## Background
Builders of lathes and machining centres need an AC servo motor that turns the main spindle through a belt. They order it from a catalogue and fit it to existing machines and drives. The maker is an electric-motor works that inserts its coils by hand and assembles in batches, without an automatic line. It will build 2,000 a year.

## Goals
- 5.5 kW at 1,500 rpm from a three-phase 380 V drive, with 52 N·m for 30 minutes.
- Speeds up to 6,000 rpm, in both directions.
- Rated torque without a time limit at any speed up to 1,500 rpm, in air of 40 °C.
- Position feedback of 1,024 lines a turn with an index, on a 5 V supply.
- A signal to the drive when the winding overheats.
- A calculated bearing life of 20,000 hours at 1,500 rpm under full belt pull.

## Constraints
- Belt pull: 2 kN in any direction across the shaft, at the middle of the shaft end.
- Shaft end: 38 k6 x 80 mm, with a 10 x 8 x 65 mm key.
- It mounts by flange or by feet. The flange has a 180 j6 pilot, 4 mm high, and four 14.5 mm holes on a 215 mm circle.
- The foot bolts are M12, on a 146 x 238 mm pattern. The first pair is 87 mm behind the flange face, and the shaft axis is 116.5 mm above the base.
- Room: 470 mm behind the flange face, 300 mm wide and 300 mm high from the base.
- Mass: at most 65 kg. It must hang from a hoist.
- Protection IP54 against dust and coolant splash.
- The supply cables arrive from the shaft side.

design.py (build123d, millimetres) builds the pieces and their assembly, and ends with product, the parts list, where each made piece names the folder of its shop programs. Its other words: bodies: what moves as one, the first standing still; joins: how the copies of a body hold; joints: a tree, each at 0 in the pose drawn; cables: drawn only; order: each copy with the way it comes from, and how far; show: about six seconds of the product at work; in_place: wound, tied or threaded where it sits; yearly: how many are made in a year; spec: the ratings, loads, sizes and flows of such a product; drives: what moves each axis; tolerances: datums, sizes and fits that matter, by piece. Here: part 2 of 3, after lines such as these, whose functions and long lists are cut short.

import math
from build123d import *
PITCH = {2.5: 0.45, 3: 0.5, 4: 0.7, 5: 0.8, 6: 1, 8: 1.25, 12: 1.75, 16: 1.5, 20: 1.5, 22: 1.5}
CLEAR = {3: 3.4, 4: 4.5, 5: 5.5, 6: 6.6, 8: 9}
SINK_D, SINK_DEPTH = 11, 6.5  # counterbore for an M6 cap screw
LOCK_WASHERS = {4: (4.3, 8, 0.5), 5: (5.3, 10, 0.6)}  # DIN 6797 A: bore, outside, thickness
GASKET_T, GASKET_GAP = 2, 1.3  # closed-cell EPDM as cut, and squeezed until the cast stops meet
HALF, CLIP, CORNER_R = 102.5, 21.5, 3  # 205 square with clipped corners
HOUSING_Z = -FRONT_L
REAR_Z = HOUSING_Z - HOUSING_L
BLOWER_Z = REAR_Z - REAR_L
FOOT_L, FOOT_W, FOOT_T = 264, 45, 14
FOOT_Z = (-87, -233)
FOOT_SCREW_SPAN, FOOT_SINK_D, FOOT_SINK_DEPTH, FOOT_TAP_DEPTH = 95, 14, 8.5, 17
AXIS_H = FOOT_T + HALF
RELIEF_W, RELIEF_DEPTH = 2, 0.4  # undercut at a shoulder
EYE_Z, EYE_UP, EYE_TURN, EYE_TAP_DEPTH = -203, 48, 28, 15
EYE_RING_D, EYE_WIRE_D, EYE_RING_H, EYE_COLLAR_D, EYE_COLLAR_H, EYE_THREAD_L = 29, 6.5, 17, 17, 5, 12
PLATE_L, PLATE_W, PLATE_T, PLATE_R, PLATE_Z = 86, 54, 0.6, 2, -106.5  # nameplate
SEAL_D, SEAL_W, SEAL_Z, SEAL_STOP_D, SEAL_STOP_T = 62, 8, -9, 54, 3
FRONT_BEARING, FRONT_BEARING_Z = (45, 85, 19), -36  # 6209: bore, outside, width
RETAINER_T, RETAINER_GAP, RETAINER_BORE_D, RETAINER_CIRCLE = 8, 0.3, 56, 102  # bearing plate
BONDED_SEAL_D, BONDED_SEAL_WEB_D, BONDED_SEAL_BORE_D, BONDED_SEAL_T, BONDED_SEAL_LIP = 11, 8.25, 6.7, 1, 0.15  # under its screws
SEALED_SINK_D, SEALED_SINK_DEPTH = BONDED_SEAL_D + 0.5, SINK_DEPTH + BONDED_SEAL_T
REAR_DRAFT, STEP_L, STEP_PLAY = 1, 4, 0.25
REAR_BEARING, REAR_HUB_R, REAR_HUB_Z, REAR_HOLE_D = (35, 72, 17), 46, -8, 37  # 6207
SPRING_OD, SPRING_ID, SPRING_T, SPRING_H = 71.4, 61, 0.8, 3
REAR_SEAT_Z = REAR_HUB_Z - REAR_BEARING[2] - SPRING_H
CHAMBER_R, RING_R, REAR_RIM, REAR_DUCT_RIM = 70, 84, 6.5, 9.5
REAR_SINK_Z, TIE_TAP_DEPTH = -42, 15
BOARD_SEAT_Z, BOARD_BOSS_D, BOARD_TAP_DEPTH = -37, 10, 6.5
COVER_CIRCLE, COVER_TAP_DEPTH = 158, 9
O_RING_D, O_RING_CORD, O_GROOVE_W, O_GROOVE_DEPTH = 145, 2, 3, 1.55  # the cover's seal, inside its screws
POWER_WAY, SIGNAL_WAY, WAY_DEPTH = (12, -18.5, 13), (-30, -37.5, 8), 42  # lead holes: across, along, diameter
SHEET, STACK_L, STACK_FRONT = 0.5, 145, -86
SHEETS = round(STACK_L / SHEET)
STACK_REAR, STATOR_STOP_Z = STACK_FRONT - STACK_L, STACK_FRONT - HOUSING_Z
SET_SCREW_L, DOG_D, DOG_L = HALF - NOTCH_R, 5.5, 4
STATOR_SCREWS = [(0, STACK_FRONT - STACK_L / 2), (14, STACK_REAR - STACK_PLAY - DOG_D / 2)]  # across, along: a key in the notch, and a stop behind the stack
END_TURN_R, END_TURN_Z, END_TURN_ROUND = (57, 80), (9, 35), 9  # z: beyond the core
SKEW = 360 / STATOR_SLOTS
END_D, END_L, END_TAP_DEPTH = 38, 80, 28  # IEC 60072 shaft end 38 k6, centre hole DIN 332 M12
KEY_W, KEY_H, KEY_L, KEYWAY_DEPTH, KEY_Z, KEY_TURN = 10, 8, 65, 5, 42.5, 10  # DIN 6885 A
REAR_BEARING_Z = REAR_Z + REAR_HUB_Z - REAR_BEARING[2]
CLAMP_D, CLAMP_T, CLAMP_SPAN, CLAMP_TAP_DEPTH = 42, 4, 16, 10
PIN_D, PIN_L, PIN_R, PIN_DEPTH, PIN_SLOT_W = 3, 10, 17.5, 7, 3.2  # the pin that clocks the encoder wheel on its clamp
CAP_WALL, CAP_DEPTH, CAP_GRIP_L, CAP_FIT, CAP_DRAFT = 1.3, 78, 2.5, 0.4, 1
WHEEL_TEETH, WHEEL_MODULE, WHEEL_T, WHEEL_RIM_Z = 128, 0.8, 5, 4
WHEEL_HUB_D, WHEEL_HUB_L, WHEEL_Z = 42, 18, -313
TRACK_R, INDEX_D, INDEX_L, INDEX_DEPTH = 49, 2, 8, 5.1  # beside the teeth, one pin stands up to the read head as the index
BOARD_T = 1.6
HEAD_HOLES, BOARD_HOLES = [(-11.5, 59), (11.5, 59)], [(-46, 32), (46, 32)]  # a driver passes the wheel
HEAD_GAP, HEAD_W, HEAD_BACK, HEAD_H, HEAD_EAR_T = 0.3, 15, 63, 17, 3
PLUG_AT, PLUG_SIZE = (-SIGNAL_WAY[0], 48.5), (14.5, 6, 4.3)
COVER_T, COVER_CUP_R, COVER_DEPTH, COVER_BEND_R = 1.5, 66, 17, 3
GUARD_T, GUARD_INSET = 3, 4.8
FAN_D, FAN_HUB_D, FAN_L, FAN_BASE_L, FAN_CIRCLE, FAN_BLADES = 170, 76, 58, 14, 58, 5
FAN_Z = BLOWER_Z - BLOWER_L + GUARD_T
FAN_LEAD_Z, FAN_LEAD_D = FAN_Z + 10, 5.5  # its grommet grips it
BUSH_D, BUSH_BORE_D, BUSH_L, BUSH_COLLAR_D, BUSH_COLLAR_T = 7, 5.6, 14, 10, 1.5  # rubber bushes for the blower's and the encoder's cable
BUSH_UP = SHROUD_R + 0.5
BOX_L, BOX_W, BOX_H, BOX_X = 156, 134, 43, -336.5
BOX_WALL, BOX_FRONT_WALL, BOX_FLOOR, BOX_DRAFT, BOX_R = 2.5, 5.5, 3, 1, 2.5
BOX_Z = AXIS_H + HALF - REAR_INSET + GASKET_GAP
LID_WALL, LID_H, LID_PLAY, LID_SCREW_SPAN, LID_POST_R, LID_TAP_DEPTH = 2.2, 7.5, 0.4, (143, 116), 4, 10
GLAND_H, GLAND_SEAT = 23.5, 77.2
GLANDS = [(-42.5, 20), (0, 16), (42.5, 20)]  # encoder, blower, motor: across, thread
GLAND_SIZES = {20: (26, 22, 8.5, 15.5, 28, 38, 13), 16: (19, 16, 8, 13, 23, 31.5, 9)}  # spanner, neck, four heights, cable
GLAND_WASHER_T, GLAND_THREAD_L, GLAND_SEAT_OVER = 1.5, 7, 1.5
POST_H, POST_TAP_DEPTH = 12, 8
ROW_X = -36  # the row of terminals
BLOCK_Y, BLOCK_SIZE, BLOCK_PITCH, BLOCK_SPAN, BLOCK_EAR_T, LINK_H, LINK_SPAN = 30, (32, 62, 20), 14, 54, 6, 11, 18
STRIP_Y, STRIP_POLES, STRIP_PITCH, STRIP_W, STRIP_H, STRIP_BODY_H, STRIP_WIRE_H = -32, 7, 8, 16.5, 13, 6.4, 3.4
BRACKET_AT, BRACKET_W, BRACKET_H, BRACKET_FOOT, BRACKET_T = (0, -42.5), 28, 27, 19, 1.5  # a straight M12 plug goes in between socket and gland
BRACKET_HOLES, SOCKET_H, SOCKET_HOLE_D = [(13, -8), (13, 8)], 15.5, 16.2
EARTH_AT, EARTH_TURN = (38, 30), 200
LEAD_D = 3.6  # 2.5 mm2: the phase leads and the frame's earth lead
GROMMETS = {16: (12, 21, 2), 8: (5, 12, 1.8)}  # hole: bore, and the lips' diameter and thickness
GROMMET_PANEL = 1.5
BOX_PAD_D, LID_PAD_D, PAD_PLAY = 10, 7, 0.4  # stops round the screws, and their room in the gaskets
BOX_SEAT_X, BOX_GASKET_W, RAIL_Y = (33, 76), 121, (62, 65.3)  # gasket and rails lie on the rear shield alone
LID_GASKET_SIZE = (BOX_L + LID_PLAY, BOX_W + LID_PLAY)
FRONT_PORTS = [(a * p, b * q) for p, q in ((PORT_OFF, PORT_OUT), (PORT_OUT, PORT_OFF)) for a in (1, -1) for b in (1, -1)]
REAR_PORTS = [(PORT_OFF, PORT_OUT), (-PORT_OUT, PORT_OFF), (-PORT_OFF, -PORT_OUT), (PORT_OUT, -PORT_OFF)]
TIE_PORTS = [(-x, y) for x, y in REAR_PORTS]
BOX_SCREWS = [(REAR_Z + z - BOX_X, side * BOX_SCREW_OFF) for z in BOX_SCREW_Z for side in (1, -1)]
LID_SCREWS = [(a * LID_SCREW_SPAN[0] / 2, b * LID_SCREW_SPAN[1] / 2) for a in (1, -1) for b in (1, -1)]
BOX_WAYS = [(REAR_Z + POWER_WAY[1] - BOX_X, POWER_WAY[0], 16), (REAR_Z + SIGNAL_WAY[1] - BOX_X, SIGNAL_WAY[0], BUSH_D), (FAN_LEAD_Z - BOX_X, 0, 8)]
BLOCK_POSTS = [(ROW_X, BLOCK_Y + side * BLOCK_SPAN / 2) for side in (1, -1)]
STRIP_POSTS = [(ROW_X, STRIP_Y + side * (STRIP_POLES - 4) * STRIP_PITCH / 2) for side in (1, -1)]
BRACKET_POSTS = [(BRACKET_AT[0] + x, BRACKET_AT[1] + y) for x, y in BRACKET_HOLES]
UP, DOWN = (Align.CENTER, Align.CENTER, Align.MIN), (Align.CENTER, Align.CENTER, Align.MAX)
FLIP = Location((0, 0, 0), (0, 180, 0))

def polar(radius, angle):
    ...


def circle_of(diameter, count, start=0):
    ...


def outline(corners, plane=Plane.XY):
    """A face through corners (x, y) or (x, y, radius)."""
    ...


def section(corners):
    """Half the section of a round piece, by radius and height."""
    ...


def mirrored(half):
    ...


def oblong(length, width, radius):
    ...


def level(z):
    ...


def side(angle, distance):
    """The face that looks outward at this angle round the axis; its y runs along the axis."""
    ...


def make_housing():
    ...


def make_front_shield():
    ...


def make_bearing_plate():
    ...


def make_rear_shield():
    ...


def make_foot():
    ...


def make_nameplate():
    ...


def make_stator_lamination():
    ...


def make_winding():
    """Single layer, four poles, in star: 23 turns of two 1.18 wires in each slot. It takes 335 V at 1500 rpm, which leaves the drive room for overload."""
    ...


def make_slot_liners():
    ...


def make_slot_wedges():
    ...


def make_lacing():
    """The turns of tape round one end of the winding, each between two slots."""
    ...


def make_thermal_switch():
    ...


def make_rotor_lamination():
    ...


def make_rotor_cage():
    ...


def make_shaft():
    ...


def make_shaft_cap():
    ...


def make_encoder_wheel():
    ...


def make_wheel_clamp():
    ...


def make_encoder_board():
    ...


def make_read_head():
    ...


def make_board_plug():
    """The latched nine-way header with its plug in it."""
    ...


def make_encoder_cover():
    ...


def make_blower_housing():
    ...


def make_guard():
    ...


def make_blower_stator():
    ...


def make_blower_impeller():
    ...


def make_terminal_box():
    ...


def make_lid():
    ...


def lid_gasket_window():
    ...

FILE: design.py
def make_lid_gasket():
    with BuildPart() as gasket:
        extrude(outline(oblong(*LID_GASKET_SIZE, BOX_R)), GASKET_T)
        extrude(outline(lid_gasket_window()), GASKET_T, mode=Mode.SUBTRACT)
        with Locations(*LID_SCREWS):
            Hole((LID_PAD_D + PAD_PLAY) / 2)
    return gasket.part


def box_gasket_outline():
    return mirrored([(x, BOX_GASKET_W / 2, 2) for x in BOX_SEAT_X])


def box_gasket_holes():
    (*power, grommet), (*signal, bush) = BOX_WAYS[:2]
    return [(*power, GROMMETS[grommet][1] + PAD_PLAY), (*signal, bush + PAD_PLAY)] + [(x, y, BOX_PAD_D + PAD_PLAY) for x, y in BOX_SCREWS]


def make_box_gasket():
    with BuildPart() as gasket:
        extrude(outline(box_gasket_outline()), GASKET_T)
        for x, y, diameter in box_gasket_holes():
            with Locations((x, y)):
                Hole(diameter / 2)
    return gasket.part


def make_socket_bracket():
    t = BRACKET_T
    with BuildPart() as bracket:
        extrude(section([(0, 0, 2 * t), (BRACKET_FOOT, 0), (BRACKET_FOOT, t), (t, t, t), (t, BRACKET_H), (0, BRACKET_H)]), BRACKET_W / 2, both=True)
        with Locations(*BRACKET_HOLES):
            Hole(CLEAR[4] / 2)
        with Locations(Plane.YZ * Location((0, SOCKET_H))):
            Hole(SOCKET_HOLE_D / 2)
    return bracket.part


# Bought parts


def make_cap_screw(d, length):
    head, key = {2.5: (4.5, 2), 4: (7, 3), 5: (8.5, 4), 6: (10, 5), 8: (13, 6)}[d]
    with BuildPart() as screw:
        revolve(section([(0, -length), (0.4 * d, -length), (d / 2, 0.1 * d - length), (d / 2, 0), (head / 2, 0), (head / 2, 0.9 * d), (head / 2 - 0.1 * d, d), (0, d)]), Axis.Z)
        with BuildSketch(level(d)):
            RegularPolygon(key / 2, 6, major_radius=False)
        extrude(amount=-0.55 * d, mode=Mode.SUBTRACT)
    return screw.part


def make_pan_screw(d, length):
    head, height = {3: (5.6, 2.4), 4: (8, 3.1), 5: (9.5, 3.7)}[d]
    with BuildPart() as screw:
        revolve(section([(0, -length), (0.4 * d, -length), (d / 2, 0.1 * d - length), (d / 2, 0), (head / 2, 0), (head / 2, height, 0.6 * height), (0, height)]), Axis.Z)
        with Locations((0, 0, height)):
            for turn in (0, 90):
                Box(d, 0.2 * d, 0.55 * height, rotation=(0, 0, turn), align=DOWN, mode=Mode.SUBTRACT)
    return screw.part


def make_lock_washer(d):
    bore, outside, thickness = LOCK_WASHERS[d]
    with BuildPart() as washer:
        Cylinder(outside / 2, thickness, align=UP)
        Hole(bore / 2)
        with PolarLocations(outside / 2, 8):
            Box(0.2 * outside, 0.15 * outside, thickness, align=UP, mode=Mode.SUBTRACT)
    return washer.part


def make_set_screw():
    dog, root, tip = DOG_D / 2, DOG_L - SET_SCREW_L, -SET_SCREW_L
    with BuildPart() as screw:
        revolve(section([(0, 0), (3.4, 0), (4, -0.6), (4, root + 0.6), (3.4, root), (dog, root), (dog, tip, 0.3), (0, tip)]), Axis.Z)
        with BuildSketch():
            RegularPolygon(2, 6, major_radius=False)
        extrude(amount=-5, mode=Mode.SUBTRACT)
    return screw.part


def ball_race(bore, outside):
    """Radius of the balls' circle, and of a ball."""
    return (bore + outside) / 4, 0.15 * (outside - bore)


def make_inner_ring(bore, outside, width):
    circle, ball = ball_race(bore, outside)
    shoulder = circle - 2 * ball / 3
    with BuildPart() as ring:
        revolve(section([(bore / 2, 0, 1.1), (shoulder, 0), (shoulder, width), (bore / 2, width, 1.1)]), Axis.Z)
        with Locations((0, 0, width / 2)):
            Torus(circle, ball + 0.02, mode=Mode.SUBTRACT)
    return ring.part


def make_outer_ring(bore, outside, width):
    """With the room that the balls sweep, and the two seals, which lie a little below its faces."""
    circle, ball = ball_race(bore, outside)
    lip, shoulder = circle - 2 * ball / 3 + 0.2, circle + 2 * ball / 3
    with BuildPart() as ring:
        revolve(section([(shoulder, 0), (outside / 2, 0, 1.1), (outside / 2, width, 1.1), (shoulder, width), (shoulder, width - 0.6), (lip, width - 0.6),
                         (lip, width - 1.6), (shoulder, width - 1.6), (shoulder, 1.6), (lip, 1.6), (lip, 0.6), (shoulder, 0.6)]), Axis.Z)
        with Locations((0, 0, width / 2)):
            Torus(circle, ball)
    return ring.part


def make_shaft_seal():
    r, room = FRONT_BEARING[0] / 2, (SEAL_D - FRONT_BEARING[0]) / 2
    case = [(0.93, 0), (1, 0.1), (1, 0.9), (0.93, 1), (0.76, 1), (0.72, 0.95), (0.72, 0.28)]
    lip = [(0.3, 0.28), (0.25, 0.42), (0.3, 0.56), (0.4, 0.62), (0.4, 0.72), (0.36, 0.88), (0.23, 0.95), (0, 0.72), (0.205, 0.28), (0.22, 0)]
    with BuildPart() as seal:
        revolve(section([(r + a * room, b * SEAL_W) for a, b in case + lip]), Axis.Z)
    return seal.part


EXTERNAL_CIRCLIP_T = 1.75  # ring thickness
EXTERNAL_CIRCLIP_LUG = 6.7  # height of the lugs, across the ring
EXTERNAL_CIRCLIP_B = 4.7  # ring's width opposite the gap
EXTERNAL_CIRCLIP_HOLE = 2.5  # plier holes
EXTERNAL_CIRCLIP_WIDE = 5.0  # width of a lug, along the ring
EXTERNAL_CIRCLIP_GROOVE = 42.5  # groove diameter
EXTERNAL_CIRCLIP_GAP = 5.6  # gap between the lugs, fitted


def make_external_circlip_ring():
    inner = EXTERNAL_CIRCLIP_GROOVE / 2  # it sits on the groove's floor
    across = EXTERNAL_CIRCLIP_GAP / 2 + EXTERNAL_CIRCLIP_WIDE / 2  # from the middle to a plier hole
    with BuildPart() as ring:
        with BuildSketch() as flat:
            with Locations((0, 0.2 * EXTERNAL_CIRCLIP_B)):
                Circle(inner + 0.8 * EXTERNAL_CIRCLIP_B)  # off centre: the ring thins towards its lugs
            with Locations((-across, -0.6 * inner), (across, -0.6 * inner)):
                Rectangle(EXTERNAL_CIRCLIP_WIDE, inner + EXTERNAL_CIRCLIP_LUG, align=(Align.CENTER, Align.MAX))
            Circle(inner + EXTERNAL_CIRCLIP_LUG, mode=Mode.INTERSECT)
            Circle(inner, mode=Mode.SUBTRACT)
            Rectangle(EXTERNAL_CIRCLIP_GAP, inner + 2 * EXTERNAL_CIRCLIP_LUG, align=(Align.CENTER, Align.MAX), mode=Mode.SUBTRACT)
            fillet(flat.vertices(), 0.15 * EXTERNAL_CIRCLIP_B)
            down = math.sqrt((inner + EXTERNAL_CIRCLIP_LUG - EXTERNAL_CIRCLIP_HOLE) ** 2 - across**2)
            with Locations((-across, -down), (across, -down)):
                Circle(EXTERNAL_CIRCLIP_HOLE / 2, mode=Mode.SUBTRACT)  # for the pliers
        extrude(amount=EXTERNAL_CIRCLIP_T)
    return ring.part


def make_spring_pin(d, length):
    """ISO 8752, as fitted."""
    wall = 0.2 * d
    with BuildPart() as pin:
        Cylinder(d / 2, length, align=DOWN)
        chamfer(pin.edges().filter_by(GeomType.CIRCLE), wall, wall / 2)
        Hole(d / 2 - wall)
        with Locations((0, -d / 2)):
            Box(0.12 * d, d, length, align=DOWN, mode=Mode.SUBTRACT)
    return pin.part


def make_wave_spring():
    """Drawn at its working height of 3; it is 6 high when free."""
    wave = (SPRING_H - SPRING_T) / 2
    rims = [Edge.make_spline([(*polar(d / 2, a), wave + polar(wave, 3 * a)[0]) for a in range(0, 360, 10)], periodic=True) for d in (SPRING_ID, SPRING_OD)]
    with BuildPart() as spring:
        extrude(Face.make_surface_from_curves(*rims), SPRING_T, dir=(0, 0, 1))
    return spring.part


def make_o_ring():
    with BuildPart() as ring:
        Torus((O_RING_D + O_RING_CORD) / 2, O_RING_CORD / 2)
    return ring.part


def make_bonded_seal_ring():
    with BuildPart() as ring:
        Cylinder(BONDED_SEAL_D / 2, BONDED_SEAL_T, align=UP)
        Hole(BONDED_SEAL_WEB_D / 2)
    return ring.part


def make_bonded_seal_lip():
    """Drawn free: it stands out on both sides of the steel."""
    bore, web, out, t = BONDED_SEAL_BORE_D / 2, BONDED_SEAL_WEB_D / 2 - 0.01, BONDED_SEAL_LIP, BONDED_SEAL_T
    with BuildPart() as lip:
        revolve(section([(bore, 0.3 * t), (bore + 0.2, -out), (bore + 0.4, -out), (web, 0), (web, t), (bore + 0.4, t + out), (bore + 0.2, t + out), (bore, 0.7 * t)]), Axis.Z)
    return lip.part


def make_key():
    with BuildPart() as key:
        with BuildSketch():
            SlotOverall(KEY_L, KEY_W, rotation=90)
        extrude(amount=KEY_H)
        chamfer(key.edges().group_by(Axis.Z)[0] + key.edges().group_by(Axis.Z)[-1], 0.5)
    return key.part


def make_lifting_eye():
    collar = EYE_COLLAR_D / 2
    with BuildPart() as eye:
        revolve(section([(0, -EYE_THREAD_L), (3.3, -EYE_THREAD_L), (4, 0.7 - EYE_THREAD_L), (4, 0), (collar, 0), (collar, EYE_COLLAR_H - 1.5, 1.5), (collar / 2, EYE_COLLAR_H + 1), (0, EYE_COLLAR_H + 1)]), Axis.Z)
        with Locations(Location((0, 0, EYE_RING_H), (90, 0, 90))):
            Torus((EYE_RING_D - EYE_WIRE_D) / 2, EYE_WIRE_D / 2)
    return eye.part


def hexagon(flats, bottom, top):
    """A hexagon with its corners turned off at both ends."""
    corner, edge = flats / math.sqrt(3), 0.06 * flats
    with BuildPart() as nut:
        with BuildSketch(level(bottom)):
            RegularPolygon(flats / 2, 6, major_radius=False)
        extrude(amount=top - bottom)
        revolve(section([(0, bottom), (corner - edge, bottom), (corner - 0.2, bottom + edge / 2), (corner - 0.2, top - edge / 2), (corner - edge, top), (0, top)]), Axis.Z, mode=Mode.INTERSECT)
    return nut.part


def make_gland_body(thread):
    flats, neck, collar, _, nut_top, _, cable = GLAND_SIZES[thread]
    with BuildPart() as body:
        add(hexagon(flats, GLAND_WASHER_T, collar))
        revolve(section([(0, -GLAND_THREAD_L), (thread / 2 - 0.7, -GLAND_THREAD_L), (thread / 2, 0.7 - GLAND_THREAD_L), (thread / 2, collar - 1), (neck / 2, collar - 0.5), (neck / 2, nut_top), (0, nut_top)]), Axis.Z)
        Hole(cable / 2 + 0.5)
    return body.part


def make_gland_nut(thread):
    flats, neck, _, bottom, top, height, cable = GLAND_SIZES[thread]
    with BuildPart() as nut:
        add(hexagon(flats, bottom, top))
        revolve(section([(0, top), (0.49 * flats, top), (0.49 * flats, height, 0.49 * flats - cable / 2 - 0.7), (0, height)]), Axis.Z)
        revolve(section([(0, bottom), (neck / 2, bottom), (neck / 2, top), (cable / 2 + 2, top), (cable / 2, height - 2), (cable / 2, height), (0, height)]), Axis.Z, mode=Mode.SUBTRACT)
    return nut.part


def make_gland_seal(thread):
    """The insert, shut by a skin until a cable is pushed through, and the washer under the hexagon."""
    flats, _, _, _, top, height, cable = GLAND_SIZES[thread]
    with BuildPart() as seal:
        revolve(section([(cable / 2 - 1, top), (cable / 2 + 2, top), (cable / 2, height - 2), (0, height - 2), (0, height - 3), (cable / 2 - 1, height - 3)]), Axis.Z)
        revolve(section([(thread / 2, 0), (flats / 2, 0), (flats / 2, GLAND_WASHER_T), (thread / 2, GLAND_WASHER_T)]), Axis.Z)
    return seal.part


def make_grommet(hole):
    bore, lip, top = GROMMETS[hole][0] / 2, GROMMETS[hole][1] / 2, GROMMETS[hole][2]
    bottom, edge = -GROMMET_PANEL - top, 0.4 * top
    with BuildPart() as grommet:
        revolve(section([(bore, bottom, edge / 2), (lip, bottom, edge), (lip, -GROMMET_PANEL, edge), (hole / 2, -GROMMET_PANEL), (hole / 2, 0), (lip, 0, edge),
                         (lip, top, edge), (bore, top, edge / 2)]), Axis.Z)
    return grommet.part


def make_lead_bush():
    bore, barrel, collar = BUSH_BORE_D / 2, BUSH_D / 2, BUSH_COLLAR_D / 2
    with BuildPart() as bush:
        revolve(section([(bore, -BUSH_COLLAR_T, 0.5), (collar, -BUSH_COLLAR_T, 0.5), (collar, 0), (barrel, 0), (barrel, BUSH_L, 0.5), (bore, BUSH_L)]), Axis.Z)
    return bush.part


def make_block_body():
    length, width, height = BLOCK_SIZE
    with BuildPart() as block:
        Box(length, width, BLOCK_EAR_T, align=UP)
        Box(length, 3 * BLOCK_PITCH, LINK_H - 2, align=UP)
        with GridLocations(1, BLOCK_PITCH, 1, 4):
            Box(length, 2.5, height, align=UP)
        with GridLocations(1, BLOCK_SPAN, 1, 2):
            Hole(CLEAR[4] / 2)
        with Locations((0, 0, LINK_H)), GridLocations(LINK_SPAN, BLOCK_PITCH, 2, 3):
            Hole(3, 7.5)
        add(make_block_links(), mode=Mode.SUBTRACT)
    return block.part


def make_block_links():
    with BuildPart() as links:
        with Locations((0, 0, LINK_H)):
            with GridLocations(1, BLOCK_PITCH, 1, 3):
                Box(LINK_SPAN + 10, 10, 2, align=DOWN)
            with GridLocations(LINK_SPAN, BLOCK_PITCH, 2, 3):
                Cone(4.6, 3.8, 6, align=DOWN)  # moulded into the body
                Hole(5 / 2)
    return links.part


def make_strip_body():
    with BuildPart() as strip:
        Box(5, STRIP_POLES * STRIP_PITCH - 3, STRIP_BODY_H, align=UP)
        with GridLocations(1, STRIP_PITCH, 1, STRIP_POLES):
            Box(STRIP_W, STRIP_PITCH - 1, STRIP_BODY_H, align=UP)
            with GridLocations(STRIP_W / 2, 1, 2, 1):
                Cylinder(3, STRIP_H, align=UP)
                with Locations((0, 0, STRIP_WIRE_H)):
                    Cylinder(2.05, STRIP_H, align=UP, mode=Mode.SUBTRACT)
            with Locations(Plane.YZ * Location((0, STRIP_WIRE_H))):
                Hole(2.2)
        with GridLocations(1, STRIP_PITCH, 1, STRIP_POLES - 1):
            Hole(1.35)
    return strip.part


def make_strip_clamps():
    """A brass tube with two screws for each pole."""
    with BuildPart() as clamp:
        with Locations((0, 0, STRIP_WIRE_H)):
            Cylinder(2.18, STRIP_W - 3, rotation=(0, 90, 0))
            with GridLocations(STRIP_W / 2, 1, 2, 1):
                Cylinder(1.25, 6, align=UP)
                with Locations((0, 0, 6)):
                    Cylinder(2, 2, align=UP)
                    with Locations((0, 0, 2)):
                        Box(0.8, 5, 2, mode=Mode.SUBTRACT)
            Cylinder(1.5, STRIP_W, rotation=(0, 90, 0), mode=Mode.SUBTRACT)
    with BuildPart() as clamps:
        with GridLocations(1, STRIP_PITCH, 1, STRIP_POLES):
            add(clamp.part)
    return clamps.part


RING_TERMINAL_HOLE = 5.3  # hole in the ring
RING_TERMINAL_B = 9.5  # ring's outer diameter
RING_TERMINAL_T = 0.8  # ring thickness
RING_TERMINAL_F = 7.3  # from the stud's axis to the sleeve
RING_TERMINAL_H = 10.5  # sleeve length
RING_TERMINAL_BARREL = 4.0  # barrel's outer diameter; its bore is BARREL - 2 T
RING_TERMINAL_BARRELL = 4.8  # barrel length
RING_TERMINAL_SLEEVE = 4.9  # sleeve diameter before crimping


def make_ring_terminal_terminal():
    with BuildPart() as terminal:
        with BuildSketch():
            Circle(RING_TERMINAL_B / 2)
            with Locations((RING_TERMINAL_F / 2 - 0.1, 0)):
                Rectangle(RING_TERMINAL_F - 0.2, 0.85 * RING_TERMINAL_BARREL)  # the neck, which runs into the barrel
            Circle(RING_TERMINAL_HOLE / 2, mode=Mode.SUBTRACT)
        extrude(amount=RING_TERMINAL_T)
        with BuildSketch(Plane.YZ.offset(RING_TERMINAL_F - 0.8)):
            with Locations((0, RING_TERMINAL_BARREL / 2)):
                Circle(RING_TERMINAL_BARREL / 2)
                Circle(RING_TERMINAL_BARREL / 2 - RING_TERMINAL_T, mode=Mode.SUBTRACT)
        extrude(amount=RING_TERMINAL_BARRELL)
    return terminal.part


def make_ring_terminal_sleeve():
    with BuildPart() as sleeve:
        with BuildSketch(Plane.YZ.offset(RING_TERMINAL_F)):
            with Locations((0, RING_TERMINAL_BARREL / 2)):
                Circle(RING_TERMINAL_SLEEVE / 2)
                Circle(RING_TERMINAL_BARREL / 2 + 0.03, mode=Mode.SUBTRACT)
        extrude(amount=RING_TERMINAL_H)
        fillet(sleeve.edges().filter_by(GeomType.CIRCLE).group_by(Axis.X)[-1].sort_by(SortBy.RADIUS)[-1], 0.2)
    return sleeve.part


def make_socket():
    with BuildPart() as socket:
        revolve(section([(0, -12), (4.2, -12), (4.2, -9), (8, -9), (8, -3), (10, -3), (10, 0), (8, 0), (8, 9.6), (7.6, 10), (6, 10), (6, 1), (4.2, 1), (4.2, 9.5), (0, 9.5)]), Axis.Z)
        with Locations(*[(x, y, 9.5) for x, y in circle_of(6.3, 9) + circle_of(2.4, 3)]):
            Hole(0.4, 6)
    return socket.part


def make_socket_nut():
    with BuildPart() as nut:
        add(hexagon(19, BRACKET_T, BRACKET_T + 3))
        Hole(16 / 2)
    return nut.part


# Places

MOTOR = Location(Plane(origin=(0, 0, AXIS_H), x_dir=(0, 1, 0), z_dir=(1, 0, 0)))
ROTOR = MOTOR * Rotation(0, 0, KEY_TURN)
BOX = Location((BOX_X, 0, BOX_Z))
BOARD = MOTOR * Location((0, 0, REAR_Z + BOARD_SEAT_Z)) * FLIP
COVER = MOTOR * Location((0, 0, BLOWER_Z - STEP_L)) * FLIP
BLOCK = BOX * Location((ROW_X, BLOCK_Y, POST_H))
STRIP = BOX * Location((ROW_X, STRIP_Y, POST_H))
BRACKET = BOX * Location((*BRACKET_AT, POST_H))
SOCKET = BRACKET * Location((0, 0, SOCKET_H), (0, 90, 0))
FAN_SCREWS, TIE_SCREWS = ([MOTOR * Location((x, y, FAN_Z - GUARD_T)) * FLIP for x, y in places] for places in (circle_of(FAN_CIRCLE, 4, 45), TIE_PORTS))
EARTH = BOX * Location((*EARTH_AT, POST_H), EARTH_TURN)
LID = BOX * Location((0, 0, BOX_H + GASKET_GAP))
SWITCH = MOTOR * Location((0, 0, STACK_REAR - sum(END_TURN_Z) / 2)) * Rotation(0, 0, -5) * Location((0, END_TURN_R[1]))
PHASES = [BLOCK * Location((LINK_SPAN / 2, k * BLOCK_PITCH, LINK_H)) for k in (-1, 0, 1)]
SQUEEZE = (GASKET_T - GASKET_GAP) / 2


def on_axis(z, x=0, y=0):
    return MOTOR * Location((x, y, z))


def gland_place(k, turn):
    return BOX * Plane.YZ.offset(GLAND_SEAT).location * Location((GLANDS[k][0], GLAND_H), turn)


def eye_place(angle, across):
    return MOTOR * side(angle, HALF).location * Location((across, EYE_Z), 90 - EYE_TURN)


if __name__ == "__main__":
    stator_sheet, rotor_sheet, foot, lacing = make_stator_lamination(), make_rotor_lamination(), make_foot(), make_lacing()
    eye, bush, washer4, washer5 = make_lifting_eye(), make_lead_bush(), make_lock_washer(4), make_lock_washer(5)
    stator_screw, seal_ring, seal_lip = make_set_screw(), make_bonded_seal_ring(), make_bonded_seal_lip()
    ring_terminal, ring_sleeve = make_ring_terminal_terminal(), make_ring_terminal_sleeve()
    gland_body, gland_nut, gland_seal = make_gland_body(20), make_gland_nut(20), make_gland_seal(20)
    m6x70, m6x55, m6x40, m8x20 = make_cap_screw(6, 70), make_cap_screw(6, 55), make_cap_screw(6, 40), make_cap_screw(8, 20)
    m5x120, m5x12, m4x12, m2x12 = make_cap_screw(5, 120), make_cap_screw(5, 12), make_cap_screw(4, 12), make_cap_screw(2.5, 12)
    pan5x6, pan4x12, pan4x8, pan3x10, pan3x6 = (make_pan_screw(*size) for size in ((5, 6), (4, 12), (4, 8), (3, 10), (3, 6)))
    assembly = Compound(children=[
        on_axis(HOUSING_Z) * make_housing(),  # Housing-1
        on_axis(0) * make_front_shield(),  # Front shield-1
        *[on_axis(-SINK_DEPTH, x, y) * m6x70 for x, y in FRONT_PORTS],  # Front shield screw
        on_axis(REAR_Z) * make_rear_shield(),  # Rear shield-1
        *[on_axis(REAR_Z + REAR_SINK_Z, x, y) * FLIP * m6x55 for x, y in REAR_PORTS],  # Rear shield screw
        *[Location((z, 0, 0), 90) * foot for z in FOOT_Z],  # Foot
        *[Location((z, way * FOOT_SCREW_SPAN / 2, FOOT_SINK_DEPTH)) * FLIP * m8x20 for z in FOOT_Z for way in (1, -1)],  # Foot screw, thread lock
        eye_place(180, -EYE_UP) * eye,  # Lifting eye-1
        eye_place(0, EYE_UP) * eye,  # Lifting eye-2
        Location((PLATE_Z, 0, AXIS_H + HALF)) * make_nameplate(),  # Nameplate-1
        *[on_axis(STACK_FRONT - (k + 1) * SHEET) * stator_sheet for k in range(SHEETS)],  # Stator lamination
        on_axis(STACK_REAR) * make_slot_liners(),  # Slot liners-1
        on_axis(STACK_REAR) * make_winding(),  # Stator winding-1
        on_axis(STACK_REAR) * make_slot_wedges(),  # Slot wedges-1
        on_axis(STACK_FRONT) * lacing,  # Lacing-1
        on_axis(STACK_REAR) * FLIP * lacing,  # Lacing-2
        SWITCH * make_thermal_switch(),  # Thermal switch-1
        *[Location((z, across, FOOT_T)) * FLIP * stator_screw for across, z in STATOR_SCREWS],  # Stator screw, thread lock
        ROTOR * make_shaft(),  # Shaft-1
        *[ROTOR * Location((0, 0, STACK_REAR + k * SHEET), SKEW * (k + 0.5) / SHEETS) * rotor_sheet for k in range(SHEETS)],  # Rotor lamination
        ROTOR * Location((0, 0, STACK_REAR)) * make_rotor_cage(),  # Rotor cage-1
        ROTOR * side(90, END_D / 2 - KEYWAY_DEPTH).location * Location((0, KEY_Z)) * make_key(),  # Key-1
        ROTOR * Location((0, 0, END_L - CAP_DEPTH)) * make_shaft_cap(),  # Shaft cap-1
        on_axis(FRONT_BEARING_Z) * make_inner_ring(*FRONT_BEARING),  # Front bearing inner ring-1
        on_axis(FRONT_BEARING_Z) * make_outer_ring(*FRONT_BEARING),  # Front bearing outer ring-1
        on_axis(FRONT_BEARING_Z + FRONT_BEARING[2]) * make_external_circlip_ring(),  # Circlip-1
        on_axis(FRONT_BEARING_Z) * make_bearing_plate(),  # Bearing plate-1
        *[on_axis(-SEALED_SINK_DEPTH, x, y) * seal_ring for x, y in circle_of(RETAINER_CIRCLE, 4)],  # Bonded seal ring
        *[on_axis(-SEALED_SINK_DEPTH, x, y) * seal_lip for x, y in circle_of(RETAINER_CIRCLE, 4)],  # Bonded seal lip
        *[on_axis(-SINK_DEPTH, x, y) * m6x40 for x, y in circle_of(RETAINER_CIRCLE, 4)],  # Bearing plate screw
        on_axis(SEAL_Z + SEAL_W) * FLIP * make_shaft_seal(),  # Shaft seal-1
        on_axis(REAR_BEARING_Z) * make_inner_ring(*REAR_BEARING),  # Rear bearing inner ring-1
        on_axis(REAR_BEARING_Z) * make_outer_ring(*REAR_BEARING),  # Rear bearing outer ring-1
        on_axis(REAR_Z + REAR_SEAT_Z) * make_wave_spring(),  # Wave spring-1
        ROTOR * Location((0, 0, WHEEL_Z)) * make_encoder_wheel(),  # Encoder wheel-1
        ROTOR * side(90, TRACK_R - INDEX_DEPTH + INDEX_L).location * Location((0, WHEEL_Z + WHEEL_RIM_Z / 2)) * make_spring_pin(INDEX_D, INDEX_L),  # Index pin-1
        ROTOR * Location((0, PIN_R, WHEEL_Z + PIN_DEPTH)) * make_spring_pin(PIN_D, PIN_L),  # Wheel pin-1
        ROTOR * Location((0, 0, WHEEL_Z - CLAMP_T)) * make_wheel_clamp(),  # Wheel clamp-1
        *[ROTOR * Location((x, y, WHEEL_Z - CLAMP_T)) * FLIP * m4x12 for x, y in circle_of(CLAMP_SPAN, 2)],  # Wheel clamp screw, thread lock
        BOARD * make_encoder_board(),  # Encoder board-1
        BOARD * Location((0, 0, BOARD_T)) * make_read_head(),  # Encoder read head-1
        BOARD * Location((*PLUG_AT, BOARD_T)) * make_board_plug(),  # Board plug-1
        *[BOARD * Location((x, y, BOARD_T + HEAD_EAR_T)) * pan3x10 for x, y in HEAD_HOLES],  # Read head screw, thread lock
        *[BOARD * Location((x, y, BOARD_T)) * pan3x6 for x, y in BOARD_HOLES],  # Board screw, thread lock
        COVER * Location((0, 0, -O_GROOVE_DEPTH / 2)) * make_o_ring(),  # Cover O-ring-1
        COVER * make_encoder_cover(),  # Encoder cover-1
        *[COVER * Location((x, y, COVER_T)) * pan4x8 for x, y in circle_of(COVER_CIRCLE, 4)],  # Cover screw, thread lock
        on_axis(BLOWER_Z) * make_blower_housing(),  # Blower housing-1
        Location((FAN_LEAD_Z, 0, AXIS_H + BUSH_UP)) * bush,  # Lead bush-1
        on_axis(FAN_Z - GUARD_T) * make_guard(),  # Guard-1
        *[place * washer5 for place in TIE_SCREWS],  # Tie earth washer
        *[place * Location((0, 0, LOCK_WASHERS[5][2])) * m5x120 for place in TIE_SCREWS],  # Tie screw
        on_axis(FAN_Z) * make_blower_stator(),  # Blower stator-1
        on_axis(FAN_Z) * make_blower_impeller(),  # Blower impeller-1
        *[place * washer4 for place in FAN_SCREWS],  # Guard earth washer
        *[place * Location((0, 0, LOCK_WASHERS[4][2])) * pan4x8 for place in FAN_SCREWS],  # Blower screw
        BOX * Location((0, 0, SQUEEZE - GASKET_T)) * make_box_gasket(),  # Box gasket-1
        BOX * make_terminal_box(),  # Terminal box-1
        *[BOX * Location((x, y, BOX_FLOOR)) * m5x12 for x, y in BOX_SCREWS],  # Box screw, thread lock
        BOX * Location((*BOX_WAYS[0][:2], BOX_FLOOR)) * make_grommet(16),  # Large grommet-1
        BOX * Location((*BOX_WAYS[2][:2], BOX_FLOOR)) * make_grommet(8),  # Small grommet-1
        BOX * Location((*BOX_WAYS[1][:2], BOX_FLOOR)) * FLIP * bush,  # Lead bush-2
        BLOCK * make_block_body(),  # Terminal block-1
        BLOCK * make_block_links(),  # Terminal links-1
        *[BOX * Location((x, y, POST_H + BLOCK_EAR_T)) * pan4x12 for x, y in BLOCK_POSTS],  # Block screw
        *[place * ring_terminal for place in PHASES + [EARTH]],  # Ring terminal
        *[place * ring_sleeve for place in PHASES + [EARTH]],  # Ring terminal sleeve
        *[place * Location((x, 0, z)) * pan5x6 for x, z in ((0, RING_TERMINAL_T), (-LINK_SPAN, 0)) for place in PHASES],  # Terminal screw
        EARTH * Location((0, 0, RING_TERMINAL_T)) * washer5,  # Earth lock washer-1
        EARTH * Location((0, 0, RING_TERMINAL_T + LOCK_WASHERS[5][2])) * make_pan_screw(5, 8),  # Earth screw-1
        STRIP * make_strip_body(),  # Terminal strip-1
        STRIP * make_strip_clamps(),  # Strip clamps-1
        *[BOX * Location((x, y, POST_H + STRIP_BODY_H)) * m2x12 for x, y in STRIP_POSTS],  # Strip screw
        BRACKET * make_socket_bracket(),  # Socket bracket-1
        *[BOX * Location((x, y, POST_H + BRACKET_T)) * pan4x8 for x, y in BRACKET_POSTS],  # Bracket screw
        SOCKET * make_socket(),  # Encoder socket-1
        SOCKET * make_socket_nut(),  # Socket nut-1

        *[gland_place(k, turn) * gland_body for k, turn in ((0, 10), (2, 10))],  # Large gland body
        *[gland_place(k, turn) * gland_nut for k, turn in ((0, 20), (2, 35))],  # Large gland nut
        *[gland_place(k, 0) * gland_seal for k in (0, 2)],  # Large gland seal
        gland_place(1, 10) * make_gland_body(16),  # Small gland body-1
        gland_place(1, 35) * make_gland_nut(16),  # Small gland nut-1
        gland_place(1, 0) * make_gland_seal(16),  # Small gland seal-1
        LID * Location((0, 0, SQUEEZE - GASKET_T)) * make_lid_gasket(),  # Lid gasket-1
        LID * make_lid(),  # Lid-1
        *[LID * Location((x, y, LID_WALL)) * pan4x12 for x, y in LID_SCREWS],  # Lid screw
    ])


# Product

FRONT, REAR, ABOVE, BELOW = [1, 0, 0], [-1, 0, 0], [0, 0, 1], [0, 0, -1]
KEY_WAY = [0, *polar(1, 90 + KEY_TURN)]
BLACK = "#2a2b2c paint"


def copies(name, count):
    return [f"{name}-{k + 1}" for k in range(count)]


def made(name, material, finish, **more):
    return {name: {"folder": name.lower().replace(" ", "_"), "material": material, "finish": finish, **more}}


def bought(name, sold_as, material, finish, grams, **more):
    return {name: {"bought": sold_as, "material": material, "finish": finish, "grams": grams, **more}}


def thread(male, d, start, end):
    return {"male": male, "d": d, "pitch": PITCH[d], "from": start, "to": end}


def gland(name, d, grams):
    sold_as = f"cable gland M{d} x 1.5, long dome nut, nylon, IP68"
    _, neck, collar, bottom, top, _, _ = GLAND_SIZES[d]
    body_threads = [thread(True, d, [0, 0, GLAND_WASHER_T], [0, 0, -GLAND_THREAD_L]), thread(True, neck, [0, 0, collar], [0, 0, top])]
    return {**bought(f"{name} gland body", sold_as, "PA6", "#303032 plastic", grams, threads=body_threads),
            **bought(f"{name} gland nut", sold_as, "PA6", "#303032 plastic", 0.7 * grams, threads=[thread(False, neck, [0, 0, bottom], [0, 0, top])]),
            **bought(f"{name} gland seal", sold_as, "rubber NBR", "black rubber", 0.2 * grams)}


def fit(diameter, z, size, **more):
    return {"at": [diameter / 2, 0, z], "size": size, **more}


def put(names, way, travel):
    return {"put": [names] if isinstance(names, str) else names, "from": way, "travel": travel}


def in_motor(across, up, z, way):
    return ["frame", [z, across, AXIS_H + up], way]


def in_box(x, y, z, way):
    return ["frame", [BOX_X + x, y, BOX_Z + z], way]


def phase_lead(k, colour):
    """From the rear end turns up through the rear shield to a ring terminal on the block."""
    x, y, high = BOX_WAYS[0][0], POWER_WAY[0] + 3.8 * k, POST_H + LINK_H + RING_TERMINAL_BARREL / 2
    return {"d": LEAD_D, "finish": colour, "through": [
        in_motor(y, 66, STACK_REAR - END_TURN_Z[1] + 2, REAR), in_motor(y, 79, BOX_X + x, ABOVE), in_box(x, y, 8, ABOVE), in_box(x - 17, y, high, REAR),
        in_box(ROW_X + LINK_SPAN / 2 + 11, BLOCK_Y + k * BLOCK_PITCH, high, REAR)]}


def at_strip(pole, end):
    """A wire's end in a pole of the strip: PE, PE, T1, T2, L1, L2, L3 from 0 to 6."""
    return in_box(ROW_X + end * 6, STRIP_Y + (pole - STRIP_POLES // 2) * STRIP_PITCH, POST_H + STRIP_WIRE_H, [-end, 0, 0])


def switch_lead(k):
    x, y, high = BOX_WAYS[0][0] + 3.2, POWER_WAY[0] + 1.9 * k, POST_H + STRIP_WIRE_H
    return {"d": 1.5, "finish": "white plastic", "through": [
        in_motor(y - 5, END_TURN_R[1] + 1, STACK_REAR - 28, [-1, 0.3, -0.3]), in_motor(y - 0.5, 78.5, STACK_REAR - 36, REAR), in_motor(y, 85, BOX_X + x, ABOVE),
        in_box(x, y, 8, ABOVE), in_box(x + k, y - 8, high, [0, -1, 0]), in_box(x - 18, k - 10, high, REAR), in_box(0, 2 * k - 20, high, [-1, -0.6, 0]), at_strip(2.5 + k / 2, 1)]}


def blower_core(pole, k, colour):
    x, (dx, dy) = BOX_WAYS[2][0], polar(1.1, 90 * k)
    end = at_strip(pole, -1)
    middle = [in_box(x + dx, end[1][1] / 2 - 3, 22 + 2 * k, [0, -1, 0])] if pole < 6 else [in_box(x + 8, -3, 20, [1, -0.3, 0])]
    return {"d": 1.4, "finish": colour, "through": [in_box(x + dx, dy, 7, ABOVE), *middle, end]}


STATOR_SHEETS, ROTOR_SHEETS = copies("Stator lamination", SHEETS), copies("Rotor lamination", SHEETS)
UNDERCUT_SHEETS = math.ceil(RELIEF_W / SHEET)  # the foremost ones lie over the undercuts of housing and shaft
GROMMET_COPIES = ["Large grommet-1", "Small grommet-1"]
FRONT_UNIT = "deep groove ball bearing 6209-2RZ C3, 45 x 85 x 19"
REAR_UNIT = "deep groove ball bearing 6207-2RZ C3, 35 x 72 x 17"
BLOWER_UNIT = "axial fan 170 with external-rotor motor, three-phase 380 V 75 W, 2600 rpm"
BLOCK_UNIT = "barrier terminal block, 3 poles, M5, 600 V, 45 A"
STRIP_UNIT = "terminal strip, 7 poles, 2.5 mm2, 450 V, 24 A"
RING_UNIT = "crimp ring terminal M5, blue, 1.5-2.5 mm2"
SEAL_UNIT = "bonded seal M6, 6.7 x 11 x 1, nitrile"
SOCKET_UNIT = "keyed M12 encoder socket, 12 pins, with M16 panel nut, 30 V, 1.5 A"
SCREWS = {"Front shield screw": "ISO4762 M6x70", "Rear shield screw": "ISO4762 M6x55", "Bearing plate screw": "ISO4762 M6x40", "Foot screw, thread lock": "ISO4762 M8x20",
          "Tie screw": "ISO4762 M5x120", "Box screw, thread lock": "ISO4762 M5x12", "Wheel clamp screw, thread lock": "ISO4762 M4x12", "Strip screw": "ISO4762 M2.5x12",
          "Terminal screw": "ISO7045 M5x6", "Block screw": "ISO7045 M4x12", "Cover screw, thread lock": "ISO7045 M4x8",
          "Blower screw": "ISO7045 M4x8", "Bracket screw": "ISO7045 M4x8", "Read head screw, thread lock": "ISO7045 M3x10", "Board screw, thread lock": "ISO7045 M3x6"}
SIGNAL_X, SIGNAL_Y, _ = BOX_WAYS[1]
SOCKET_UP = POST_H + SOCKET_H
LOOP_RISE = 10  # the encoder cable's loop rises clear of the strip's live poles

product = {
    "name": "AC spindle servo motor, 208 frame, 5.5 kW",
    "yearly": 2000,
    "pieces": {
        **made("Housing", "aluminium 6063-T6", BLACK),
        **made("Front shield", "cast iron", BLACK),
        **made("Rear shield", "cast iron", BLACK),
        **made("Foot", "mild steel S235", BLACK),
        **made("Nameplate", "aluminium 5052-H32", "#2b3045 anodised aluminium"),
        **made("Stator lamination", "electrical steel M400-50A", "grey steel"),
        **made("Rotor lamination", "electrical steel M400-50A", "grey steel"),
        **made("Rotor cage", "aluminium A380", "aluminium"),
        **made("Shaft", "alloy steel 42CrMo4", "bright steel"),
        **made("Shaft cap", "LDPE", "#dc3214 plastic", flexible=True),
        **made("Bearing plate", "steel C45", "blackened steel"),
        **made("Encoder wheel", "steel C45", "bright steel"),
        **made("Wheel clamp", "structural steel S355", "zinc steel"),
        **made("Encoder board", "FR4", "green"),
        **made("Encoder cover", "steel DC01", "zinc steel"),
        **made("Blower housing", "aluminium A380", BLACK),
        **made("Guard", "structural steel S355", BLACK),
        **made("Terminal box", "aluminium A380", BLACK),
        **made("Lid", "aluminium A380", BLACK),
        **made("Box gasket", "foam", "black rubber"),
        **made("Lid gasket", "foam", "black rubber"),
        **made("Socket bracket", "steel DC01", "zinc steel"),
        **{name: {"bought": size} for name, size in SCREWS.items()},
        "Cover O-ring": {"bought": f"ORING {O_RING_D}x{O_RING_CORD}"},
        **bought("Stator screw, thread lock", "set screw with dog point ISO 4028 M8 x 16, 45H", "steel", "blackened steel", 4,
                 threads=[thread(True, 8, [0, 0, 0], [0, 0, DOG_L - SET_SCREW_L])]),
        **bought("Bonded seal ring", SEAL_UNIT, "steel", "zinc steel", 0.32),
        **bought("Bonded seal lip", SEAL_UNIT, "rubber NBR", "black rubber", 0.02),
        "Lid screw": {"bought": "ISO7045 M4x12", "finish": "blackened steel"},
        "Earth screw": {"bought": "ISO7045 M5x8", "material": "brass", "finish": "brass"},
        **bought("Earth lock washer", "toothed lock washer DIN 6797 A 5.3", "spring steel", "zinc steel", 0.2),
        **bought("Tie earth washer", "toothed lock washer DIN 6797 A 5.3", "spring steel", "zinc steel", 0.2),
        **bought("Guard earth washer", "toothed lock washer DIN 6797 A 4.3", "spring steel", "zinc steel", 0.1),  # its teeth bite through the paint
        **bought("Stator winding", "enamelled copper wire 1.18, grade 2, 200 C, wound in place: 380 V 13.2 A, four poles", "copper", "copper", 4700),  # only the wire is bought
        **bought("Slot liners", "slot liners of polyester laminate DMD 0.3, class F, set of 36", "PET", "#ece6d2 plastic", 75),
        **bought("Slot wedges", "slot wedges of polyester laminate, class F, set of 36", "PET", "#d9c78f plastic", 33),
        **bought("Lacing", "polyester lacing tape 3 x 0.4", "fabric", "#eee9d8 fabric", 2),
        **bought("Thermal switch", "bimetal thermal switch for windings, 145 C, opens when hot, 250 V 5 A", "PBT-GF30", "white plastic", 2),
        **bought("Front bearing inner ring", FRONT_UNIT, "bearing steel 100Cr6", "bright steel", 130),
        **bought("Front bearing outer ring", FRONT_UNIT, "bearing steel 100Cr6", "bright steel", 290),
        **bought("Rear bearing inner ring", REAR_UNIT, "bearing steel 100Cr6", "bright steel", 85),
        **bought("Rear bearing outer ring", REAR_UNIT, "bearing steel 100Cr6", "bright steel", 205),
        **bought("Circlip", "shaft circlip DIN 471 45 x 1.75, groove 42.5 x 1.85", "spring steel", "blackened steel", 7.2, flexible=True),
        **bought("Wheel pin", "slotted spring pin ISO 8752 3 x 10, heavy duty, 6.32 kN", "spring steel", "oiled spring steel", 0.33, flexible=True),
        **bought("Index pin", "slotted spring pin ISO 8752 2 x 8, heavy duty, 2.82 kN", "spring steel", "oiled spring steel", 0.12, flexible=True),
        **bought("Wave spring", "wave spring washer for bearing 6207, 71.4 x 61 x 0.8, free height 6, 150 N", "spring steel", "bright steel", 7),
        **bought("Shaft seal", "rotary shaft seal 45 x 62 x 8, type A, FKM", "rubber FKM", "#5a3a2a rubber", 25),
        **bought("Key", "parallel key DIN6885 A 10 x 8 x 65, steel C45", "steel C45", "bright steel", 39),
        **bought("Lifting eye", "eye bolt M8, light pattern, 80 kg, zinc-plated", "steel C15E", "zinc steel", 31, threads=[thread(True, 8, [0, 0, 0], [0, 0, -EYE_THREAD_L])]),
        **bought("Encoder read head", "magnetoresistive encoder read head for module 0.8, A B Z, eightfold interpolation, 5 V", "PBT-GF30", "black plastic", 6),
        **bought("Board plug", "JST GH connector, 9 poles, keyed and latched: header and plug", "PA6", "#efe8d5 plastic", 1),
        **bought("Blower stator", BLOWER_UNIT, "steel", "#b8743c paint", 750,
                 threads=[thread(False, 4, [x, y, 0], [x, y, 9]) for x, y in circle_of(FAN_CIRCLE, 4, 45)]),
        **bought("Blower impeller", BLOWER_UNIT, "steel", "black paint", 600),
        **bought("Large grommet", "rubber grommet for a 16 mm hole, 16 x 12, 1.5 mm panel", "rubber NBR", "black rubber", 1.38, flexible=True),
        **bought("Small grommet", "rubber grommet for an 8 mm hole, 8 x 5, 1.5 mm panel", "rubber NBR", "black rubber", 0.5, flexible=True),
        **bought("Lead bush", "rubber cable bush with collar, for a 7 mm hole, 14 long", "rubber NBR", "black rubber", 0.4, flexible=True),
        **bought("Terminal block", BLOCK_UNIT, "bakelite", "black plastic", 26),
        **bought("Terminal links", BLOCK_UNIT, "brass", "brass", 19,
                 threads=[thread(False, 5, [x, k * BLOCK_PITCH, LINK_H], [x, k * BLOCK_PITCH, LINK_H - 6]) for x in (LINK_SPAN / 2, -LINK_SPAN / 2) for k in (-1, 0, 1)]),
        **bought("Terminal strip", STRIP_UNIT, "PA6", "white plastic", 6),
        **bought("Strip clamps", STRIP_UNIT, "brass", "brass", 10),
        **bought("Ring terminal", RING_UNIT, "copper, tinned", "tin", 0.76),
        **bought("Ring terminal sleeve", RING_UNIT, "pvc", "blue plastic", 0.09),
        **bought("Encoder socket", SOCKET_UNIT, "brass, nickel plated", "nickel", 21, threads=[thread(True, 16, [0, 0, 0], [0, 0, 10])]),
        **bought("Socket nut", SOCKET_UNIT, "brass, nickel plated", "nickel", 3, threads=[thread(False, 16, [0, 0, BRACKET_T], [0, 0, BRACKET_T + 3])]),
        **gland("Large", 20, 8),
        **gland("Small", 16, 4),
    },
    "bodies": {
        "frame": ["Housing-1"],
        "rotor": ["Shaft-1", *ROTOR_SHEETS, "Rotor cage-1", "Key-1", "Shaft cap-1", "Front bearing inner ring-1", "Rear bearing inner ring-1", "Circlip-1",
                  "Encoder wheel-1", "Index pin-1", "Wheel pin-1", "Wheel clamp-1", *copies("Wheel clamp screw, thread lock", 2)],
        "impeller": ["Blower impeller-1"],
    },
    "joins": [
        *[[a, b, "glue"] for a, b in zip(STATOR_SHEETS, STATOR_SHEETS[1:])],  # bonding varnish
        *[[sheet, "Housing-1", "press"] for sheet in STATOR_SHEETS[UNDERCUT_SHEETS:]],  # the bonded stack is shrunk in as one
        *[[sheet, "Shaft-1", "press"] for sheet in ROTOR_SHEETS[:-UNDERCUT_SHEETS]],  # shrunk on
        *[["Rotor cage-1", sheet, "overmould"] for sheet in ROTOR_SHEETS],
        ["Slot liners-1", "Stator winding-1", "glue"], ["Slot wedges-1", STATOR_SHEETS[0], "glue"], ["Slot liners-1", STATOR_SHEETS[0], "glue"],  # the impregnating varnish bonds them to every sheet
        ["Thermal switch-1", "Stator winding-1", "glue"],
        *[[tape, "Stator winding-1", "tie"] for tape in copies("Lacing", 2)],
        ["Front shield-1", "Housing-1", "press"], ["Rear shield-1", "Housing-1", "press"],
        ["Front bearing inner ring-1", "Shaft-1", "press"], ["Rear bearing inner ring-1", "Shaft-1", "press"],
        ["Circlip-1", "Shaft-1", "snap"], ["Wheel pin-1", "Encoder wheel-1", "press"], ["Index pin-1", "Encoder wheel-1", "press"],
        ["Key-1", "Shaft-1", "press"],
        ["Shaft seal-1", "Front shield-1", "press"],  # its hollow and a third of the room behind it are packed with high-temperature bearing grease: the sealed bearing gives the lip none
        *[[grommet, "Terminal box-1", "snap"] for grommet in GROMMET_COPIES], ["Lead bush-1", "Blower housing-1", "press"], ["Lead bush-2", "Terminal box-1", "press"],
        ["Shaft cap-1", "Shaft-1", "press"],
        ["Board plug-1", "Encoder board-1", "solder"],  # the header is soldered and its plug latched in; one piece
        ["Encoder read head-1", "Encoder board-1", "solder"], ["Nameplate-1", "Housing-1", "glue"],
    ],
    "joints": [
        {"name": "spindle", "type": "hinge", "on": "frame", "moves": "rotor", "at": [FRONT_BEARING_Z, 0, AXIS_H], "axis": FRONT},
        {"name": "blower", "type": "hinge", "on": "frame", "moves": "impeller", "at": [FAN_Z + FAN_L / 2, 0, AXIS_H], "axis": FRONT},
    ],
    "drives": [  # the spindle gives its torque to 1500 rpm, 5.5 kW to about 4000 rpm and less beyond; one figure for each
        {"joint": "spindle", "by": ["Stator winding-1", "Rotor cage-1"], "rated": 35, "peak": 52, "speed": 6000 * 6},
        {"joint": "blower", "by": ["Blower stator-1", "Blower impeller-1"], "rated": 0.2, "peak": 0.4, "speed": 2600 * 6},
    ],
    # Motor rail: 3 x 380 V, 13.2 A (20 A overload) from the drive, by the far large gland to the block; three 2.5 mm2 leads to the winding, and one from PE of the strip to the earth screw.
    # Blower rail: 3 x 380 V, 0.2 A from the cabinet's breaker, by the small gland to L1, L2, L3 and PE of the strip; a four-core cable to the blower.
    # Encoder rail: 5 V, 0.13 A from the drive, by the near large gland to the socket; a shielded cable with the RS-422 pairs A, B, Z to the board.
    # The three supply cables are the user's and are left out; the drive and the cabinet hold the fuses.
    # Thermal switch: T1 and T2 of the strip, to the drive's 24 V fault input. The stop circuit and the braking resistor are the drive's.
    "cables": [
        *[phase_lead(k, colour) for k, colour in ((-1, "brown plastic"), (0, "black plastic"), (1, "grey plastic"))],
        *[switch_lead(k) for k in (-1, 1)],
        {"d": 4.5, "finish": "grey plastic", "through": [  # threaded through before its contacts are pushed into the plug
            in_motor(SIGNAL_Y, PLUG_AT[1] + 4, REAR_Z + BOARD_SEAT_Z - BOARD_T - PLUG_SIZE[2] / 2, ABOVE), in_motor(SIGNAL_Y, CHAMBER_R - 2, BOX_X + SIGNAL_X, ABOVE),
            in_box(SIGNAL_X, SIGNAL_Y, 8, ABOVE), in_box(SIGNAL_X - 16, SIGNAL_Y + 11, SOCKET_UP, [-1, 0.6, 0]),
            in_box(BRACKET_AT[0] - 12, BRACKET_AT[1] + 32, SOCKET_UP + LOOP_RISE, REAR), in_box(BRACKET_AT[0] - 28, BRACKET_AT[1] + 16, SOCKET_UP + LOOP_RISE / 2, [0, -32, -LOOP_RISE]),
            in_box(BRACKET_AT[0] - 12, BRACKET_AT[1], SOCKET_UP, FRONT)]},
        {"d": FAN_LEAD_D, "finish": "black rubber", "through": [in_motor(0, FAN_HUB_D / 2 - 3, FAN_LEAD_Z, ABOVE), in_box(BOX_WAYS[2][0], 0, 7, ABOVE)]},
        *[blower_core(pole, k, colour) for k, (pole, colour) in enumerate(((6, "grey plastic"), (5, "black plastic"), (4, "brown plastic"), (0, "#8fb51f plastic")))],
        {"d": LEAD_D, "finish": "#8fb51f plastic", "through": [
            in_box(EARTH_AT[0] + polar(11, EARTH_TURN)[0], EARTH_AT[1] + polar(11, EARTH_TURN)[1], POST_H + RING_TERMINAL_BARREL / 2, [*polar(1, EARTH_TURN), 0]),
            in_box(-8, -10, 8, [0, -1, 0]), in_box(-9, -28, 9, [-0.1, -1, 0.1]), at_strip(1, 1)]},
    ],
    "order": [
        {"put": ["Housing-1"]},
        {"group": "stator", "steps": [
            {"put": STATOR_SHEETS[:1]}, *[put(sheet, REAR, 5) for sheet in STATOR_SHEETS[1:]], put("Slot liners-1", REAR, 160),
            {"put": ["Stator winding-1"], "in_place": "wound"}, put("Slot wedges-1", REAR, 190), {"put": copies("Lacing", 2), "in_place": "tied"}, put("Thermal switch-1", ABOVE, 20)]},
        put("@stator", REAR, 220),
        put(copies("Stator screw, thread lock", 2), BELOW, 20),
